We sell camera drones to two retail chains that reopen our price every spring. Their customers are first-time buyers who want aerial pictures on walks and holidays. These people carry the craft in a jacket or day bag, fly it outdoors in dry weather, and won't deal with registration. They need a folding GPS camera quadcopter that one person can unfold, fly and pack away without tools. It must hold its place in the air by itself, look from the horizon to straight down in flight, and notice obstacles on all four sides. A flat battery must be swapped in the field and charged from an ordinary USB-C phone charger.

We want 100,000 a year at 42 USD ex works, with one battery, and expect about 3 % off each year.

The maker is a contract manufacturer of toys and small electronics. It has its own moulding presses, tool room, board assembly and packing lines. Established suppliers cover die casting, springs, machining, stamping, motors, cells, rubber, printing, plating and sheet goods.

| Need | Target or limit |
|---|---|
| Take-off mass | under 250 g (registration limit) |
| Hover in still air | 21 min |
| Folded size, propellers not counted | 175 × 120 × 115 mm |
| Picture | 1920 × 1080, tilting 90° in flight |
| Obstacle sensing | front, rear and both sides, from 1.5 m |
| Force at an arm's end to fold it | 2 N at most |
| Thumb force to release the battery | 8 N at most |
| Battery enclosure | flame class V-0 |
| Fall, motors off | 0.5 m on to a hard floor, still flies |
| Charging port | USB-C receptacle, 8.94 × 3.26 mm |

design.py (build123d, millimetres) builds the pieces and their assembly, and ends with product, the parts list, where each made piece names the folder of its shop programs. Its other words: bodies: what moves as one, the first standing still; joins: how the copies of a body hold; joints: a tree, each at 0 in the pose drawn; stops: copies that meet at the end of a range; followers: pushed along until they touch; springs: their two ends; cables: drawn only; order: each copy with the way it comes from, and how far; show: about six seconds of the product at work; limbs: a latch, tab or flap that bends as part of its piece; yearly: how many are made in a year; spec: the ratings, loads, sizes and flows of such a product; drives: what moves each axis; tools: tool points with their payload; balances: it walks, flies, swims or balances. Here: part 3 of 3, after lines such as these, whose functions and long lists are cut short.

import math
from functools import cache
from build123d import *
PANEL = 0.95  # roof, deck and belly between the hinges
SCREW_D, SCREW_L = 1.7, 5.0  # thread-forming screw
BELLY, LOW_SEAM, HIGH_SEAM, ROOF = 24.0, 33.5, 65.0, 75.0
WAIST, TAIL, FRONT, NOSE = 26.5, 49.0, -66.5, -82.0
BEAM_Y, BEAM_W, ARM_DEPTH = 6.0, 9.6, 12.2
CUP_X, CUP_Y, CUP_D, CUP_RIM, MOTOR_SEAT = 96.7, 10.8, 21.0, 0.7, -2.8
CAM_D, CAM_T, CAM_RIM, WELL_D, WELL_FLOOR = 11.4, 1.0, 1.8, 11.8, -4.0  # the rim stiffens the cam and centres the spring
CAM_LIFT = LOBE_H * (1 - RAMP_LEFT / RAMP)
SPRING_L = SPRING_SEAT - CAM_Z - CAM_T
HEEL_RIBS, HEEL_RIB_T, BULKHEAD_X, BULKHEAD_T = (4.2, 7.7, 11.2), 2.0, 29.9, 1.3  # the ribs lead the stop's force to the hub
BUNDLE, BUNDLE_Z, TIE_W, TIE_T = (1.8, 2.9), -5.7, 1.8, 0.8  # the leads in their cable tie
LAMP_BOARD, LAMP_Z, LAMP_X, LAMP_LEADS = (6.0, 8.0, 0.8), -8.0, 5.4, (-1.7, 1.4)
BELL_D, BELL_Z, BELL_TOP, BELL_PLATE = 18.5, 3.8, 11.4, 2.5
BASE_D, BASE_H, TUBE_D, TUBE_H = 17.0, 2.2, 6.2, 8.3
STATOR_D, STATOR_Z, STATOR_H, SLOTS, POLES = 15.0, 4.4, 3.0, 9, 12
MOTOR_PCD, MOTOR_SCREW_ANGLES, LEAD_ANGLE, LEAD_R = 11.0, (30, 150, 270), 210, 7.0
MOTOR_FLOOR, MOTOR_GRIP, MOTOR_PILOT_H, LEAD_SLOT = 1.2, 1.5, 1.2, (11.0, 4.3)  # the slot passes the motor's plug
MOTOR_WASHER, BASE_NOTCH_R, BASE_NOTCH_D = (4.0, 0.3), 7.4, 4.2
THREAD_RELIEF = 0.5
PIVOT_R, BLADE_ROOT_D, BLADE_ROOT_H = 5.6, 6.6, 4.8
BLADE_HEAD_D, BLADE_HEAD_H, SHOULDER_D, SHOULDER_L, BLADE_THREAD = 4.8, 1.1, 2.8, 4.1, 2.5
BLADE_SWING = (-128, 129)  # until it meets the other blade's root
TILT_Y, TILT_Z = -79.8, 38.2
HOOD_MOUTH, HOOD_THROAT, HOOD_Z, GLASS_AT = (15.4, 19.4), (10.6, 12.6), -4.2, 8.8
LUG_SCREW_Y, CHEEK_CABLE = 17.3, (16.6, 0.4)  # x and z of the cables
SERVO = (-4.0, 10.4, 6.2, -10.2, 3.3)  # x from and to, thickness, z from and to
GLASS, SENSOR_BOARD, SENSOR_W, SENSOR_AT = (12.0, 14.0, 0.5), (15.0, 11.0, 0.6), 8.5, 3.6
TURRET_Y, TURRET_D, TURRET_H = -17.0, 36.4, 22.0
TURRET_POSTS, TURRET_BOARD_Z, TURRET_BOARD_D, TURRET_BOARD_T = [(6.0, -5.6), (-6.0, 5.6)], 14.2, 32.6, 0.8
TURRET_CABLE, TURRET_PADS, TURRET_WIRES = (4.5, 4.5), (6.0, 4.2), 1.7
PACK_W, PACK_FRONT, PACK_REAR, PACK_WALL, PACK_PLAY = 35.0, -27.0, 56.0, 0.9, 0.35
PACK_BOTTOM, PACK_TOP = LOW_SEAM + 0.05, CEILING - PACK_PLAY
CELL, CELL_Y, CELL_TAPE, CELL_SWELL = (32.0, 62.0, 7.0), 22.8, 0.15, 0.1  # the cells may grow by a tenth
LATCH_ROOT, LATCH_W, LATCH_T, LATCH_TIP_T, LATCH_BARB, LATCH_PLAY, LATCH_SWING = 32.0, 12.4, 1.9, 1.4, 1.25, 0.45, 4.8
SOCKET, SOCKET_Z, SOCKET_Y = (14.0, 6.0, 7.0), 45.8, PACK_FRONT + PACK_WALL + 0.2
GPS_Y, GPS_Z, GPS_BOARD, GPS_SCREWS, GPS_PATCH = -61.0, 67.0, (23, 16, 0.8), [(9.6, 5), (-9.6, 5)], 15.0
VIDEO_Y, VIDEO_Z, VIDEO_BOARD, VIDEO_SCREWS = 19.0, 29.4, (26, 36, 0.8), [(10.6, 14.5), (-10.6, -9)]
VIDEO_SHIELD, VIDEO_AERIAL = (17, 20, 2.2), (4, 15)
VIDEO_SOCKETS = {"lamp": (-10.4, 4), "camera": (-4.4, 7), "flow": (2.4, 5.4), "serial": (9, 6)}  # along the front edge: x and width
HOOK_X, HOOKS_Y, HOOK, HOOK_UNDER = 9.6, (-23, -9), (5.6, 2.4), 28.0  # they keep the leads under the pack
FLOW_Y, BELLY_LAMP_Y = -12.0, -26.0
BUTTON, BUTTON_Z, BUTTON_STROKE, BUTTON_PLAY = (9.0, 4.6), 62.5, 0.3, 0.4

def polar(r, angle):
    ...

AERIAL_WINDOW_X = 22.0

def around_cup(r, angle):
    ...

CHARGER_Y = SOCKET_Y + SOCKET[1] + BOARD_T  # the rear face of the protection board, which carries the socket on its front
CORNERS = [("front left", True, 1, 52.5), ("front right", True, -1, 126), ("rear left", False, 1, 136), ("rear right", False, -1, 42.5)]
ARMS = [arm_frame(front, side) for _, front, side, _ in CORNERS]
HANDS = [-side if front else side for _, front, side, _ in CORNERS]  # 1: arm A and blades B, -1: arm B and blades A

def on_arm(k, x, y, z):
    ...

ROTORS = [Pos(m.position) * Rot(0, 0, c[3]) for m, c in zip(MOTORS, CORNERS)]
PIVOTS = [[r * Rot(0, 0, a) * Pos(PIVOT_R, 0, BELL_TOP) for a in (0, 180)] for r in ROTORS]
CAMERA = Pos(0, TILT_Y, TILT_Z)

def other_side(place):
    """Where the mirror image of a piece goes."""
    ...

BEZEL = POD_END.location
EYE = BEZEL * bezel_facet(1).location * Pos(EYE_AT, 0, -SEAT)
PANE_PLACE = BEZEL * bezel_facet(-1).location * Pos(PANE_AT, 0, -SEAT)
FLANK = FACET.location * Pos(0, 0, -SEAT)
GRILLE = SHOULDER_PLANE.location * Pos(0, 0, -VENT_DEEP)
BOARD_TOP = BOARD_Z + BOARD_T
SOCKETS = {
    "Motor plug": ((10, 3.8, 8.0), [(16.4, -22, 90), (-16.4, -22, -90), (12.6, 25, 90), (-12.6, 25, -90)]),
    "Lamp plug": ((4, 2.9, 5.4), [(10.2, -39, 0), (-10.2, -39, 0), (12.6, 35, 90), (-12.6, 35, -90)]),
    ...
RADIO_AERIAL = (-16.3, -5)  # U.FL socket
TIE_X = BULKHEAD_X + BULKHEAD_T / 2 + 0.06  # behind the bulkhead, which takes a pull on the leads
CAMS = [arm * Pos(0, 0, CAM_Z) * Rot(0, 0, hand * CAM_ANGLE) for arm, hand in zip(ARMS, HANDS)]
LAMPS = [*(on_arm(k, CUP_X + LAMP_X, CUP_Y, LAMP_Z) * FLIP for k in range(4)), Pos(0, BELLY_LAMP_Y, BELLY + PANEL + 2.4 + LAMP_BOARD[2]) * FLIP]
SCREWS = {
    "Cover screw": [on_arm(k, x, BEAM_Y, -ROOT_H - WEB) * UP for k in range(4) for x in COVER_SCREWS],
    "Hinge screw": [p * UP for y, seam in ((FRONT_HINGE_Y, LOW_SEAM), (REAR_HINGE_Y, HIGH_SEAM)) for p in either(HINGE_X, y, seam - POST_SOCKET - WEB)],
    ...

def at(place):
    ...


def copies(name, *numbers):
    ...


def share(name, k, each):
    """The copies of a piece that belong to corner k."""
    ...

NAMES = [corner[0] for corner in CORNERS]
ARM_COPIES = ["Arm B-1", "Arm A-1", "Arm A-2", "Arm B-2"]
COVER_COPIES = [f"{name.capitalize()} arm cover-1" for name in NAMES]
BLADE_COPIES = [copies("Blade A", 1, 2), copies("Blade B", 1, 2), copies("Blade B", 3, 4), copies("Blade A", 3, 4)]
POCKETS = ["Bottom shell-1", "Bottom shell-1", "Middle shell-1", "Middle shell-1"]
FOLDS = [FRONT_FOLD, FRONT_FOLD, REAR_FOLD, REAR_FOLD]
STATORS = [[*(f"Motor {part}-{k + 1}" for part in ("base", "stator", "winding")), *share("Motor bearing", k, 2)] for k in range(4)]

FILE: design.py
BELLS = [[f"Motor bell-{k + 1}", f"Motor magnets-{k + 1}"] for k in range(4)]
# a rotor's turn that lays its blades along the arm; the front ones a little aside, clear of the flank
PARKED = [round((HANDS[k] * (ARMS[k].orientation.Z - CORNERS[k][3]) + 90) % 180 - 90 - 3 * CORNERS[k][1], 1) for k in range(4)]
PLUGS = [f"{name}-{n + 1}" for name, (_, places) in SOCKETS.items() for n in range(len(places))]


# ---------------------------------------------------------------- cables
def cable(d, colour, *points, start=None, end=None):
    """Through (body, point) pairs; each direction follows the neighbouring points."""
    spots = [Vector(p) for _, p in points]
    legs = [(b - a).normalized() for a, b in zip(spots, spots[1:])]
    ways = [Vector(start) if start else legs[0], *(a + b for a, b in zip(legs, legs[1:])), Vector(end) if end else legs[-1]]
    return {"d": d, "finish": f"{colour} rubber", "through": [[body, [round(v, 2) for v in p], [round(v, 3) for v in w.normalized()]] for (body, _), p, w in zip(points, spots, ways)]}


def on(body, *points):
    return [(body, p) for p in points]


def ribbon(colours, *points, **ends):
    """Cores side by side across the craft; each point ends in the pitch that they have there."""
    spread = lambda k: on("frame", *((x + (k - (len(colours) - 1) / 2) * pitch, y, z) for x, y, z, pitch in points))
    return [cable(LAMP_WIRE, colour, *spread(k), **ends) for k, colour in enumerate(colours)]


DOWN, SERIAL = (0, 0, -1), ("red", "black", "white", "yellow")
MOTOR_WIRE, LAMP_WIRE = 0.9, 0.5  # AWG 26 and AWG 32


def arm_leads(k):
    """Three motor leads and two lamp leads: along the arm, round the hub, and in a slack loop to their plugs."""
    name, front, side, _ = CORNERS[k]
    arm = lambda *points: on(f"{name} arm", *(on_arm(k, *p).position for p in points))
    frame = lambda *points: on("frame", *((side * x, y, z) for x, y, z in points))
    tied = lambda y, z: [(x, BEAM_Y + y, BUNDLE_Z + z) for x in (TIE_X + 3.4, BULKHEAD_X - 1)]
    heel = lambda y, z: [(x, BEAM_Y + y, z) for x in (HEEL_RIBS[-1] + 2, HEEL_RIBS[0] - 1)]
    root = lambda out, z: [(*polar(r + out, a), z) for r, a in ((5.4, 105), (5.3, 140), (5.3, 175), (6.5, 210), (9.4, 232))]
    leads = []
    for n, colour in enumerate(("red", "yellow", "black")):
        x, y = around_cup(LEAD_R - 1.3 + n * 0.95, LEAD_ANGLE)
        z, (px, py, _), top = -6.7 + n * 1.0, SOCKETS["Motor plug"][1][k], BOARD_TOP + SOCKETS["Motor plug"][0][2]
        px, py = abs(px), py + 2.5 * (1 - n) * (1 if front else -1)
        inside = arm((x, y, MOTOR_SEAT + STATOR_Z - 1.1), (x, y, MOTOR_SEAT), (x - 0.4, y, MOTOR_SEAT - MOTOR_FLOOR - 0.3), (x - 4, y + 0.5, z), (80, 8.7, z), (70, 8.7, z), (46, 8.6, z), (40, 8.5, z), *tied(0.3, 0.9 * (n - 1)), *heel(*((-0.5, -6.65), (0.5, -6.65), (0.5, -5.75))[n]), *root(0, -7.5 + 0.95 * n))
        if front:
            loop = frame((15 + n, -38 - 0.3 * n, 32), (13 + n, -42, 43), (14.5 + n, -46, 55), (14.8 + n, -45, 65), (14.5 + n, -39, 71.4), (px, py - 3.2, 72.2 - 0.1 * n), (px, py, top))
        else:
            loop = frame((21.5, 15.5 + 0.9 * n, 62.5), (16, 13.5 + n, 68), (11.5 + 0.6 * n, 16.5 + 0.5 * n, 71.8), (px, py - 3.2, 72.2 + 0.1 * n), (px, py, top))
        leads.append(cable(MOTOR_WIRE, colour, *inside, *loop, start=DOWN, end=DOWN))
    for n, colour in enumerate(("white", "blue")):
        x, y, z = CUP_X + LAMP_X + LAMP_LEADS[0], CUP_Y + HANDS[k] * LAMP_LEADS[1] * (2 * n - 1), -6.1 - 0.7 * n
        (px, py, _), top = SOCKETS["Lamp plug"][1][k], BOARD_TOP + SOCKETS["Lamp plug"][0][2]
        inside = arm((x, y, LAMP_Z), (x - 2.2, y, -6), (93, 5 + n, z - 1.2), (84, 3.6, z), (72, 3.3, z), (46, 3.4, z), (40, 3.5, z), *tied(-0.5, 0.35 - 0.7 * n), *heel(-0.9 + 0.6 * n, -5.75), *root(0.9, -5.7 - 0.7 * n))
        if front:
            px = abs(px) + side * (n - 0.5)
            loop = frame((14.5, -37 - n, 28.5), (10.5 + n, -41, 41), (10 + n, -45, 54), (10 + n, -43.6, 64), (px, py - 2.4, 68.6), (px, py, top))
        else:
            px, py = abs(px), py + side * (n - 0.5)
            loop = frame((22, 18.6 + 0.7 * n, 59.4), (18 - 0.7 * n, 21.5, 60.5), (17.2 - 0.7 * n, 26.5, 63), (16.6 - 0.7 * n, 31, 68), (px + 1.6, py - 1.2, 69), (px, py, top))
        leads.append(cable(LAMP_WIRE, colour, *inside, *loop, start=(0, 0, 1), end=DOWN))
    return leads


def plug_top(name, aside=0.0):
    (_, _, high), [(x, y, _)] = SOCKETS[name]
    return x + aside, y, BOARD_TOP + high


def through_cheek(dz):
    """From the camera out through the hollow journal and the right cheek's neck."""
    x, z = -CHEEK_CABLE[0], TILT_Z + CHEEK_CABLE[1] + dz
    return [("camera", (-10, TILT_Y, TILT_Z + dz)), *on("frame", (-13.5, TILT_Y + 0.5, TILT_Z + dz), (x, TILT_Y + 5, TILT_Z + dz), (x, FRONT - 2, z), (x, FRONT + 4, z))]


VIDEO_TOP = VIDEO_Z + VIDEO_BOARD[2]
CELL_TOP, CELL_END = PACK_BOTTOM + PACK_WALL + 2 * CELL[2], CELL_Y - CELL[1] / 2
TURRET_LEAD, GPS_SOCKET = (TURRET_CABLE[0], TURRET_Y + TURRET_CABLE[1]), (0, GPS_Y + GPS_BOARD[1] / 2, GPS_Z - 1.5)


def video_plug(name, aside=0.0):
    return VIDEO_SOCKETS[name][0] + aside, VIDEO_Y - VIDEO_BOARD[1] / 2, VIDEO_TOP + 1


def under_hooks(x):
    return [(x, y, HOOK_UNDER - 1) for y in HOOKS_Y]


# Supply rails
#   VBAT 7.4 V, 4.2 A in hover and 13 A at most: two cells, through the pack's protection and the blade plug
#     (plus on the two inner blades, minus on the two outer ones).
#   5 V, 2 A: step-down converter on the main board, latched by the power button. 3.3 V, 0.3 A: regulator on the 5 V rail.
# Loads
#   Motors, 3 A at most each: a sensorless three-phase driver each (8 A peak) on VBAT, three leads to a 3 A plug,
#     whose order sets the way the rotor turns. No brakes, no encoders.
#   Lamps, 5 V 8 mA each: a transistor on the main board, two leads (white is plus, on pin 1 at both ends). The belly lamp has a socket on the video module.
#   Tilt servo, 5 V 0.2 A: a timer pin, three-core cable (minus, plus, signal) through the right cheek.
#   Video module 5 V 0.5 A, GPS with compass 5 V 60 mA, turret 3.3 V 90 mA in pulses: serial ports (the compass on I2C), a cable each.
#   Radio, 3.3 V 0.1 A while it sends: a 20 dBm amplifier on the main board, and a coaxial lead to the right rear foot.
#   Stop: the remote's stop command raises DRVOFF on all four drivers; pulling the pack cuts all.
# Every lead is laid in with its plug on. Those of the camera, the GPS and the turret have a loop, so that they are plugged with the shell held 50 mm off.
CABLES = [
    *(lead for k in range(4) for lead in arm_leads(k)),
    cable(0.9, "orange", ("camera", (SERVO[0], TILT_Y, TILT_Z + 0.6)), *through_cheek(0.6), *on("frame", (-13.5, -56, 43), (-9, -49, 53), (-7, -44.5, 62), (-7.6, -40, 68.6), (-8.4, -35.6, 69.6), plug_top("Servo plug")), end=DOWN),
    cable(0.9, "black", *on("camera", (-5.5, TILT_Y - SENSOR_AT, TILT_Z - 3), (-6.8, TILT_Y - 1.2, TILT_Z - 1.4)), *through_cheek(-0.6),
          *on("frame", (-11, -56, 38), (0, -57, 43), (9, -56, 42), (10, -57, 33), (0, -54, 28), (-8, -42, 27), *under_hooks(-8), (-6.4, -4, 29.6), video_plug("camera")), start=(0, 1, 0), end=(0, 1, 0)),
    *ribbon(SERIAL, (*plug_top("Video plug", -0.5), 1), (8, -37, 70.2, 0.7), (7.6, -42.6, 66, 0.7), (7.6, -45, 56, 0.7), (8, -43, 40, 0.7), (8.8, -35, 29, 0.7), *((*p, 0.7) for p in under_hooks(8.8)), (9, -4, 29.6, 0.8), (*video_plug("serial"), 1), start=(0, 0, 1), end=(0, 1, 0)),
    *ribbon((*SERIAL, "green", "blue"), (*GPS_SOCKET, 1), (0, -50.6, 63, 1), (0, -53, 54, 1), (0, -53, 44, 1), (0, -49, 39.5, 1), (0, -45.4, 44, 1), (0, -46.4, 56, 1), (0, -45, 66, 1), (0, -42, 70.5, 1), (0, -39.4, 69.6, 1), (*plug_top("GPS plug"), 1), start=(0, 1, 0), end=DOWN),
    *ribbon(SERIAL, (TURRET_PADS[0], TURRET_Y + TURRET_PADS[1], ROOF + TURRET_BOARD_Z, TURRET_WIRES), (*TURRET_LEAD, ROOF + 0.5, 1), (4.5, -9, 72.4, 1), (3.5, 4, 72.6, 1), (2, 18, 72, 1), (1, 22, 68.6, 1), (0, 18, 65.6, 1), (0, 2, 66, 1), (0, -10, 68.6, 1), (0, -15.4, 70.2, 1), (*plug_top("Turret plug"), 1), start=DOWN, end=DOWN),
    cable(0.3, "orange", *on("frame", (1.5, FLOW_Y + 2, BELLY + PANEL + 3.6), (2, FLOW_Y + 6, 30.4), video_plug("flow"))),
    *(cable(LAMP_WIRE, colour, *on("frame", (LAMP_LEADS[0], BELLY_LAMP_Y + s * LAMP_LEADS[1], at(LAMPS[4])[2]), (-4.4, BELLY_LAMP_Y - 2 + s, 30.4), (-8.6 + s * 0.4, BELLY_LAMP_Y - 2 + s * 0.6, 27.6), *under_hooks(-10 + s * 0.4), (-10.4 + s * 0.5, -4, 29.6), video_plug("lamp", s * 0.5)), start=(0, 0, 1), end=(0, 1, 0)) for s, colour in ((-1, "white"), (1, "blue"))),
    # antennas, free at their ends: coaxial leads stripped for a quarter wave, the radio's in the right rear foot and the video module's in the left
    cable(0.8, "grey", *on("frame", (*RADIO_AERIAL, BOARD_TOP + 1.2), (-20, -3.4, 62.2), (-AERIAL_WINDOW_X, -1.5, 57), (-AERIAL_WINDOW_X, 3, 42), (-21, 8, 33), (-17.2, 14, 29), (-17, 30, 28.6), (-15.6, 40, 26), (-14, 46.5, 17), (-13.4, 49.8, 5))),
    cable(0.8, "grey", *on("frame", (VIDEO_AERIAL[0], VIDEO_Y + VIDEO_AERIAL[1], VIDEO_TOP + 1.6), (9, 39.5, 31), (14.6, 44, 29), (15.4, 46.2, 23), (13.4, 49.5, 8))),
    # in the pack: the cells' flat tabs to the protection board, each cell's plus over the other's minus
    *(cable(0.9, colour, *on("battery", (x, CELL_END, CELL_TOP - k * CELL[2]), (x, CHARGER_Y, CELL_TOP - k * CELL[2]))) for x, k, colour in ((-9, 0.5, "red"), (9, 0.5, "blue"), (9, 1.5, "blue"), (-9, 1.5, "black"))),
]

# ---------------------------------------------------------------- order of assembly
def put(names, way=None, travel=30):
    step = {"put": [names] if isinstance(names, str) else list(names)}
    return {**step, "from": [round(v, 4) for v in way], "travel": travel} if way else step


ABOVE, BELOW, AHEAD, BEHIND = (0, 0, 1), (0, 0, -1), (0, -1, 0), (0, 1, 0)


def facing(place):
    return tuple(Plane(place).z_dir)


def arm_steps(k):
    name, n = NAMES[k], k + 1
    cover = [put(COVER_COPIES[k]), put(f"Lamp lens-{n}", ABOVE), put(f"Lamp board-{n}", ABOVE)]
    return {"group": f"{name} arm", "steps": [
        put(ARM_COPIES[k]), put(STATORS[k] + BELLS[k], ABOVE), put(share("Motor screw", k, 3), BELOW), {**put(f"Cable tie-{n}"), "in_place": "tied"},
        {"group": f"{name} cover", "steps": cover}, put(f"@{name} cover", BELOW), put(share("Cover screw", k, 2), BELOW)]}


def hinge_steps(k):
    """Arm, cam and spring go down on the post, and lie there until the next shell is pressed on."""
    return [arm_steps(k), put(f"@{NAMES[k]} arm", ABOVE), put(f"Detent cam-{k + 1}", ABOVE), put(f"Detent spring-{k + 1}", ABOVE)]


def bezel_steps(side, n, place):
    here = (lambda p: p) if n == 1 else other_side
    steps = [put(f"{side} pod bezel-1"), put(f"Pod lens-{n}", facing(here(EYE)), 10), put(f"{side} pod pane-1", facing(here(PANE_PLACE)), 10)]
    return [{"group": f"{side} eye", "steps": steps}, put(f"@{side} eye", facing(place), 15)]


ORDER = [
    put("Bottom shell-1"), put(["Flow camera-1", "Belly lens-1"], ABOVE), put("Lamp board-5", ABOVE),
    {"group": "video", "steps": [put("Video module-1"), put("Heat spreader-1", BELOW)]}, put("@video", ABOVE), put(copies("Video screw", 1, 2), ABOVE),
    *(step for k in (0, 1) for step in hinge_steps(k)),
    {"group": "middle", "steps": [
        put("Middle shell-1"),
        {"group": "gimbal", "steps": [
            put("Camera front housing-1"), put("Camera glass-1", BEHIND), put("Camera module-1", BEHIND),
            {"group": "camera back", "steps": [put("Camera back housing-1"), put(["Tilt servo-1", "Tilt servo output-1"], AHEAD)]},
            put("@camera back", BEHIND), put(copies("Camera screw", 1, 2), BEHIND), put("Left camera cheek-1", (1, 0, 0)), put("Right camera cheek-1", (-1, 0, 0))]},
        put("@gimbal", BELOW, 40), put(copies("Cheek screw", 1, 2), BELOW)]},
    put("@middle", ABOVE, 70), put([*copies("Hinge screw", 1, 2), *copies("Shell screw", 1, 2)], BELOW, 40),
    {"group": "main board", "steps": [put("Main board-1"), put(PLUGS, ABOVE), put(["Power switch-1", "Power switch plunger-1"], ABOVE), put("Battery plug-1", BELOW), put("Barometer foam-1", ABOVE)]},
    {"put": ["@main board"], "path": [[0, 0, 40]]}, put(copies("Board screw", *range(1, 7)), ABOVE), put("Power button-1", ABOVE),
    *(step for k in (2, 3) for step in hinge_steps(k)),
    {"group": "top", "steps": [
        put("Top shell-1"), put("GPS module-1", BELOW), put(copies("GPS screw", 1, 2), BELOW),
        {"group": "turret", "steps": [put("Turret drum-1"), put("Turret window-1", AHEAD), put("Turret board-1", ABOVE), put(copies("Turret screw", 1, 2), ABOVE), put("Turret baffle-1", ABOVE), put("Turret cap-1", ABOVE)]},
        put("@turret", ABOVE), put(copies("Turret screw", 3, 4), BELOW),
        put("Left vent grille-1", facing(GRILLE), 10), put("Right vent grille-1", facing(other_side(GRILLE)), 10), put("Flank lens-1", facing(FLANK), 10), put("Flank lens-2", facing(other_side(FLANK)), 10)]},
    put("@top", ABOVE, 40), put([*copies("Hinge screw", 3, 4), *copies("Shell screw", 3, 4)], BELOW, 70),
    *bezel_steps("Left", 1, BEZEL), *bezel_steps("Right", 2, other_side(BEZEL)),
    put([blade for two in BLADE_COPIES for blade in two], ABOVE), put(copies("Blade screw", *range(1, 9)), ABOVE),
    {"group": "pack", "steps": [
        put("Battery case-1"), {"group": "protection", "steps": [put("Charger board-1"), put("Battery socket-1", AHEAD)]}, put("@protection", ABOVE),
        put("Battery cell-1", ABOVE), put("Battery cell-2", ABOVE), put("Battery lid-1", ABOVE)]},
    put("@pack", BEHIND, 95),
]

GREY, CHARCOAL, BLACK = "#73777b plastic", "#3a3b3d plastic", "#1c1c1d plastic"
MOTOR = "brushless outrunner motor 1503, 1700 rpm/V, 7.4 V 22 W, 9 slots 12 poles"
SERVO_NAME = "micro servo 1.7 g, 5 V, 250:1 with potentiometer"
SWITCH_NAME = "side-push tact switch 4.6 x 3, 12 V 50 mA"


def made(name, material, finish, **more):
    return {name: {"folder": name.lower().replace(" ", "_"), "material": material, "finish": finish, **more}}


def bought(name, what, material, finish, grams, **more):
    return {name: {"bought": what, "material": material, "finish": finish, "grams": grams, **more}}


def tapped(d, pitch, places, z0, z1):
    return [{"male": False, "d": d, "pitch": pitch, "from": [x, y, z0], "to": [x, y, z1]} for x, y in places]


PIECES = [
    *(made(name, "ABS", GREY) for name in ("Top shell", "Middle shell", "Bottom shell", "Left pod bezel", "Right pod bezel", "Left camera cheek", "Right camera cheek", "Power button")),
    *(made(name, "PC-ABS", GREY) for name in ("Arm A", "Arm B")),
    *(made(copy[:-2], "ABS", GREY) for copy in COVER_COPIES),
    made("Battery case", "PC-ABS V0", GREY),
    made("Battery lid", "PC-ABS V0", GREY, set=True),  # drawn as welded, with its ridge melted down
    *(made(name, "ABS", CHARCOAL) for name in ("Camera front housing", "Camera back housing")),
    *(made(name, "ABS", BLACK) for name in ("Left vent grille", "Right vent grille", "Turret cap")),
    # the turret's PC is black to the eye and clear to infrared; the lenses and panes on the pods are trim with nothing behind them
    *(made(name, "PC", BLACK) for name in ("Turret drum", "Turret window", "Pod lens", "Flank lens")),
    *(made(name, "PC", "#4a4a4c plastic") for name in ("Left pod pane", "Right pod pane")),
    *(made(name, "PC", "clear") for name in ("Lamp lens", "Belly lens")),
    *(made(name, "PA6", "#5c5d5f plastic") for name in ("Blade A", "Blade B")),
    # the blade screws go in with medium thread locker, which the nylon blades bear
    made("Blade screw", "cold-heading steel C10C", "nickel", threads=[{"male": True, "d": 2, "pitch": 0.4, "from": [0, 0, -0.4], "to": [0, 0, -BLADE_THREAD]}]),
    made("Detent cam", "acetal (POM)", "white plastic"),
    made("Detent spring", "spring steel", "steel"),
    made("Turret baffle", "silicone", "black rubber"),
    made("Barometer foam", "foam", "black foam"),
    made("Heat spreader", "aluminium 1050-H14", "black anodised aluminium"),
    *(made(name, "FR4", "#1d1f1e plastic") for name in ("Main board", "Turret board", "Lamp board")),
    bought("Motor base", MOTOR, "aluminium", "black anodised aluminium", 1.2, threads=tapped(1.6, 0.35, [polar(MOTOR_PCD / 2, a) for a in MOTOR_SCREW_ANGLES], 0, BASE_H)),
    bought("Motor stator", MOTOR, "steel", "steel", 1.7),
    bought("Motor winding", MOTOR, "copper", "copper", 1.2),
    bought("Motor bearing", MOTOR, "steel", "steel", 0.2),
    bought("Motor bell", MOTOR, "aluminium", "chrome", 2.9, threads=tapped(2, 0.4, [(s * PIVOT_R, 0) for s in (1, -1)], BELL_TOP - THREAD_RELIEF, BELL_TOP - BELL_PLATE)),
    bought("Motor magnets", MOTOR, "steel", "nickel", 1.1),
    bought("Tilt servo", SERVO_NAME, "ABS", BLACK, 1.6),
    bought("Tilt servo output", SERVO_NAME, "PA6", "white plastic", 0.1),
    bought("Camera module", "camera module 1920 x 1080, 3.3 V 0.3 W", "FR4", "#17432a plastic", 0.8),
    bought("Camera glass", "cover glass 12 x 14 x 0.5, green anti-reflection coat", "glass", "#2c5c3c plastic", 0.2),
    bought("Flow camera", "optical-flow camera module 8 x 8, 3.3 V 0.1 W", "FR4", BLACK, 0.4),
    bought("GPS module", "GPS receiver module with compass and 15 mm patch antenna, 5 V 0.3 W", "FR4", "#c9b48e plastic", 4.3),
    bought("Video module", "5 GHz Wi-Fi video transmitter module, 5 V 2 W", "FR4", "#8fa02c plastic", 3.5),
    bought("Battery cell", "lithium polymer cell 703262, 3.7 V 1.6 Ah, 15 C", "aluminium", "aluminium", 28),
    bought("Charger board", "2S protection module 20 A with thermistor, USB-C charger and pads for a blade socket (- + + -)", "FR4", "green plastic", 2.2),
    bought("Battery socket", "4-way blade battery socket, 3 mm pitch, 10 A a contact", "PA6", BLACK, 1),
    bought("Battery plug", "4-way blade battery plug for boards, 3 mm pitch, 10 A a contact", "PA6", BLACK, 1.8),
    bought("Motor plug", "JST EH 3-way socket with plug, 3 A", "PA6", "white plastic", 0.3),
    *(bought(f"{name} plug", f"JST SH {ways}-way socket with plug, 1 A", "PA6", "white plastic", 0.1) for name, ways in (("Lamp", 2), ("GPS", 6), ("Servo", 3), ("Video", 5), ("Turret", 4))),
    bought("Cable tie", "cable tie 1.8 x 71", "PA6", "white plastic", 0.04),
    bought("Power switch", SWITCH_NAME, "steel", "steel", 0.08),
    bought("Power switch plunger", SWITCH_NAME, "PA6", BLACK, 0.01),
    # tightened to 0.04 N m, which is 13 MPa under the washer; the patch is dry, since liquid thread locker would crack the arm
    bought("Motor screw", "pan head screw M1.6 x 4 with captive washer and nylon locking patch", "steel", "zinc steel", 0.13, threads=[{"male": True, "d": 1.6, "pitch": 0.35, "from": [0, 0, -0.3], "to": [0, 0, MOTOR_WASHER[1] - 4]}]),
    *({name: {"bought": f"TAPPING {SCREW_D}x{SCREW_L:g}"}} for name in SCREWS),
]

BODIES, JOINTS = {"frame": []}, []
for k, name in enumerate(NAMES):
    n = k + 1
    BODIES[f"{name} arm"] = [ARM_COPIES[k], COVER_COPIES[k], f"Lamp lens-{n}", f"Lamp board-{n}", f"Cable tie-{n}", *STATORS[k], *share("Motor screw", k, 3), *share("Cover screw", k, 2)]
    BODIES[f"{name} cam"] = [f"Detent cam-{n}"]
    BODIES[f"{name} rotor"] = [*BELLS[k], *share("Blade screw", k, 2)]
    JOINTS += [
        {"name": f"{name} fold", "type": "hinge", "on": "frame", "moves": f"{name} arm", "at": at(ARMS[k]), "axis": [0, 0, -HANDS[k]], "range": [0, FOLDS[k]], "after": {f"{name} rotor": PARKED[k]}, "holds_by": [f"Detent cam-{n}", ARM_COPIES[k]]},
        {"name": f"{name} detent", "type": "slide", "on": "frame", "moves": f"{name} cam", "at": at(CAMS[k]), "axis": [0, 0, 1], "range": [0, round(CAM_LIFT + 0.05, 2)]},
        {"name": f"{name} rotor", "type": "hinge", "on": f"{name} arm", "moves": f"{name} rotor", "at": at(ROTORS[k]), "axis": [0, 0, HANDS[k]]},
    ]
    for b in range(2):
        BODIES[f"{name} blade {b + 1}"] = [BLADE_COPIES[k][b]]
        JOINTS.append({"name": f"{name} blade {b + 1}", "type": "hinge", "on": f"{name} rotor", "moves": f"{name} blade {b + 1}", "at": at(PIVOTS[k][b]), "axis": [0, 0, HANDS[k]], "range": list(BLADE_SWING), "holds_by": "load"})
BODIES["camera"] = ["Camera front housing-1", "Camera back housing-1", "Camera glass-1", "Camera module-1", "Tilt servo-1", *copies("Camera screw", 1, 2)]
BODIES["battery"] = ["Battery case-1", "Battery lid-1", *copies("Battery cell", 1, 2), "Charger board-1", "Battery socket-1"]
BODIES["button"] = ["Power button-1", "Power switch plunger-1"]  # the button only lies on the sprung plunger, with its play behind the wall
JOINTS += [
    {"name": "camera tilt", "type": "hinge", "on": "frame", "moves": "camera", "at": at(CAMERA), "axis": [1, 0, 0], "range": [0, 90]},
    {"name": "battery", "type": "slide", "on": "frame", "moves": "battery", "at": [0, TAIL, SOCKET_Z], "axis": [0, 1, 0], "range": [0, 80], "comes_out": True, "after": {"latch": LATCH_SWING}},
    {"name": "button", "type": "slide", "on": "frame", "moves": "button", "at": [0, TAIL, BUTTON_Z], "axis": [0, -1, 0], "range": [0, BUTTON_STROKE]},
]


def spun(turns):
    return {f"{name} rotor": 360 * turns + PARKED[k] for k, name in enumerate(NAMES)}


def folded(part):
    return {f"{name} fold": part * FOLDS[k] for k, name in enumerate(NAMES)}


product = {
    "name": "Folding GPS camera quadcopter drone",
    "yearly": 100000,
    "balances": True,
    "pieces": {name: piece for group in PIECES for name, piece in group.items()},
    "bodies": BODIES,
    "joints": JOINTS,
    "joins": [
        *([f"{side} pod bezel-1", "Top shell-1", "glue"] for side in ("Left", "Right")),  # to the top shell alone, and so they lift off with it
        *([a, b, "glue"] for n, side in ((1, "Left"), (2, "Right")) for a, b in ((f"Pod lens-{n}", f"{side} pod bezel-1"), (f"{side} pod pane-1", f"{side} pod bezel-1"), (f"Flank lens-{n}", "Top shell-1"), (f"{side} vent grille-1", "Top shell-1"))),
        *([f"{part}-{k + 1}", COVER_COPIES[k], "glue"] for k in range(4) for part in ("Lamp lens", "Lamp board")),
        *([part, "Bottom shell-1", "glue"] for part in ("Belly lens-1", "Lamp board-5", "Flow camera-1")),
        ["Camera glass-1", "Camera front housing-1", "glue"], ["Camera module-1", "Camera front housing-1", "glue"], ["Tilt servo-1", "Camera back housing-1", "glue"],
        ["Tilt servo output-1", "Left camera cheek-1", "press"],  # the flat carries the torque
        ["Turret window-1", "Turret drum-1", "glue"], ["Turret cap-1", "Turret drum-1", "glue"], ["Barometer foam-1", "Main board-1", "glue"],
        # silicone adhesive under the baffle, thermal tape on top of the spreader
        ["Turret baffle-1", "Turret board-1", "glue"], ["Heat spreader-1", "Video module-1", "glue"],
        # the lid is welded by ultrasound; what holds the cells is double-sided tape
        ["Battery lid-1", "Battery case-1", "weld"], ["Battery cell-2", "Battery cell-1", "glue"],
        *([part, "Battery case-1", "glue"] for part in ("Battery cell-1", "Charger board-1")), ["Battery socket-1", "Charger board-1", "solder"],
        *([part, "Main board-1", "solder"] for part in (*PLUGS, "Battery plug-1", "Power switch-1")),
    ],
    "limbs": [{"name": "latch", "of": "Battery lid-1", "box": [[-LATCH_W / 2 - 0.3, LATCH_ROOT + 0.8, PACK_TOP - LATCH_T - 0.2], [LATCH_W / 2 + 0.3, PACK_REAR + 1, PACK_TOP + 2]], "at": [0, LATCH_ROOT + 0.8, PACK_TOP - LATCH_T / 2], "axis": [-1, 0, 0], "range": [0, LATCH_SWING]}],
    # hinge posts and cams are greased; a folded arm also lands on the body's flank or pod
    "stops": [{"joint": f"{name} fold", "at": angle, "between": [ARM_COPIES[k], POCKETS[k]]} for k, name in enumerate(NAMES) for angle in (0, FOLDS[k])],
    "followers": [{"joint": f"{name} detent", "between": [f"Detent cam-{k + 1}", ARM_COPIES[k]], "toward": -1} for k, name in enumerate(NAMES)],
    "springs": [{"copy": f"Detent spring-{k + 1}", "from": [f"{name} cam", at(CAMS[k] * Pos(0, 0, CAM_T))], "to": ["frame", at(CAMS[k] * Pos(0, 0, CAM_T + SPRING_L))]} for k, name in enumerate(NAMES)],
    "drives": [
        *({"joint": f"{name} rotor", "by": [f"Motor stator-{k + 1}", f"Motor bell-{k + 1}"], "rated": 0.011, "peak": 0.016, "speed": 57000} for k, name in enumerate(NAMES)),
        {"joint": "camera tilt", "by": ["Tilt servo-1", "Tilt servo output-1"], "rated": 0.006, "peak": 0.015, "speed": 45},
    ],
    "tools": [{"on": "Camera glass-1", "at": [0, TILT_Y - GLASS_AT, TILT_Z + HOOD_Z], "payload_kg": 0}],
    "cables": CABLES,
    "order": ORDER,
    "show": [
        {"move": {**spun(4), "camera tilt": 90}, "seconds": 2, "steady": True},
        {"move": {**spun(7), "camera tilt": 0}, "seconds": 1.5, "steady": True},
        {"move": folded(1), "seconds": 1.4},
        {"move": folded(0), "seconds": 1.2},
    ],
    "spec": {"grams": 240, "volts": 7.4, "watts": 31, "run_hours": 0.35, "rpm": 9500, "use": "outdoor"},
}
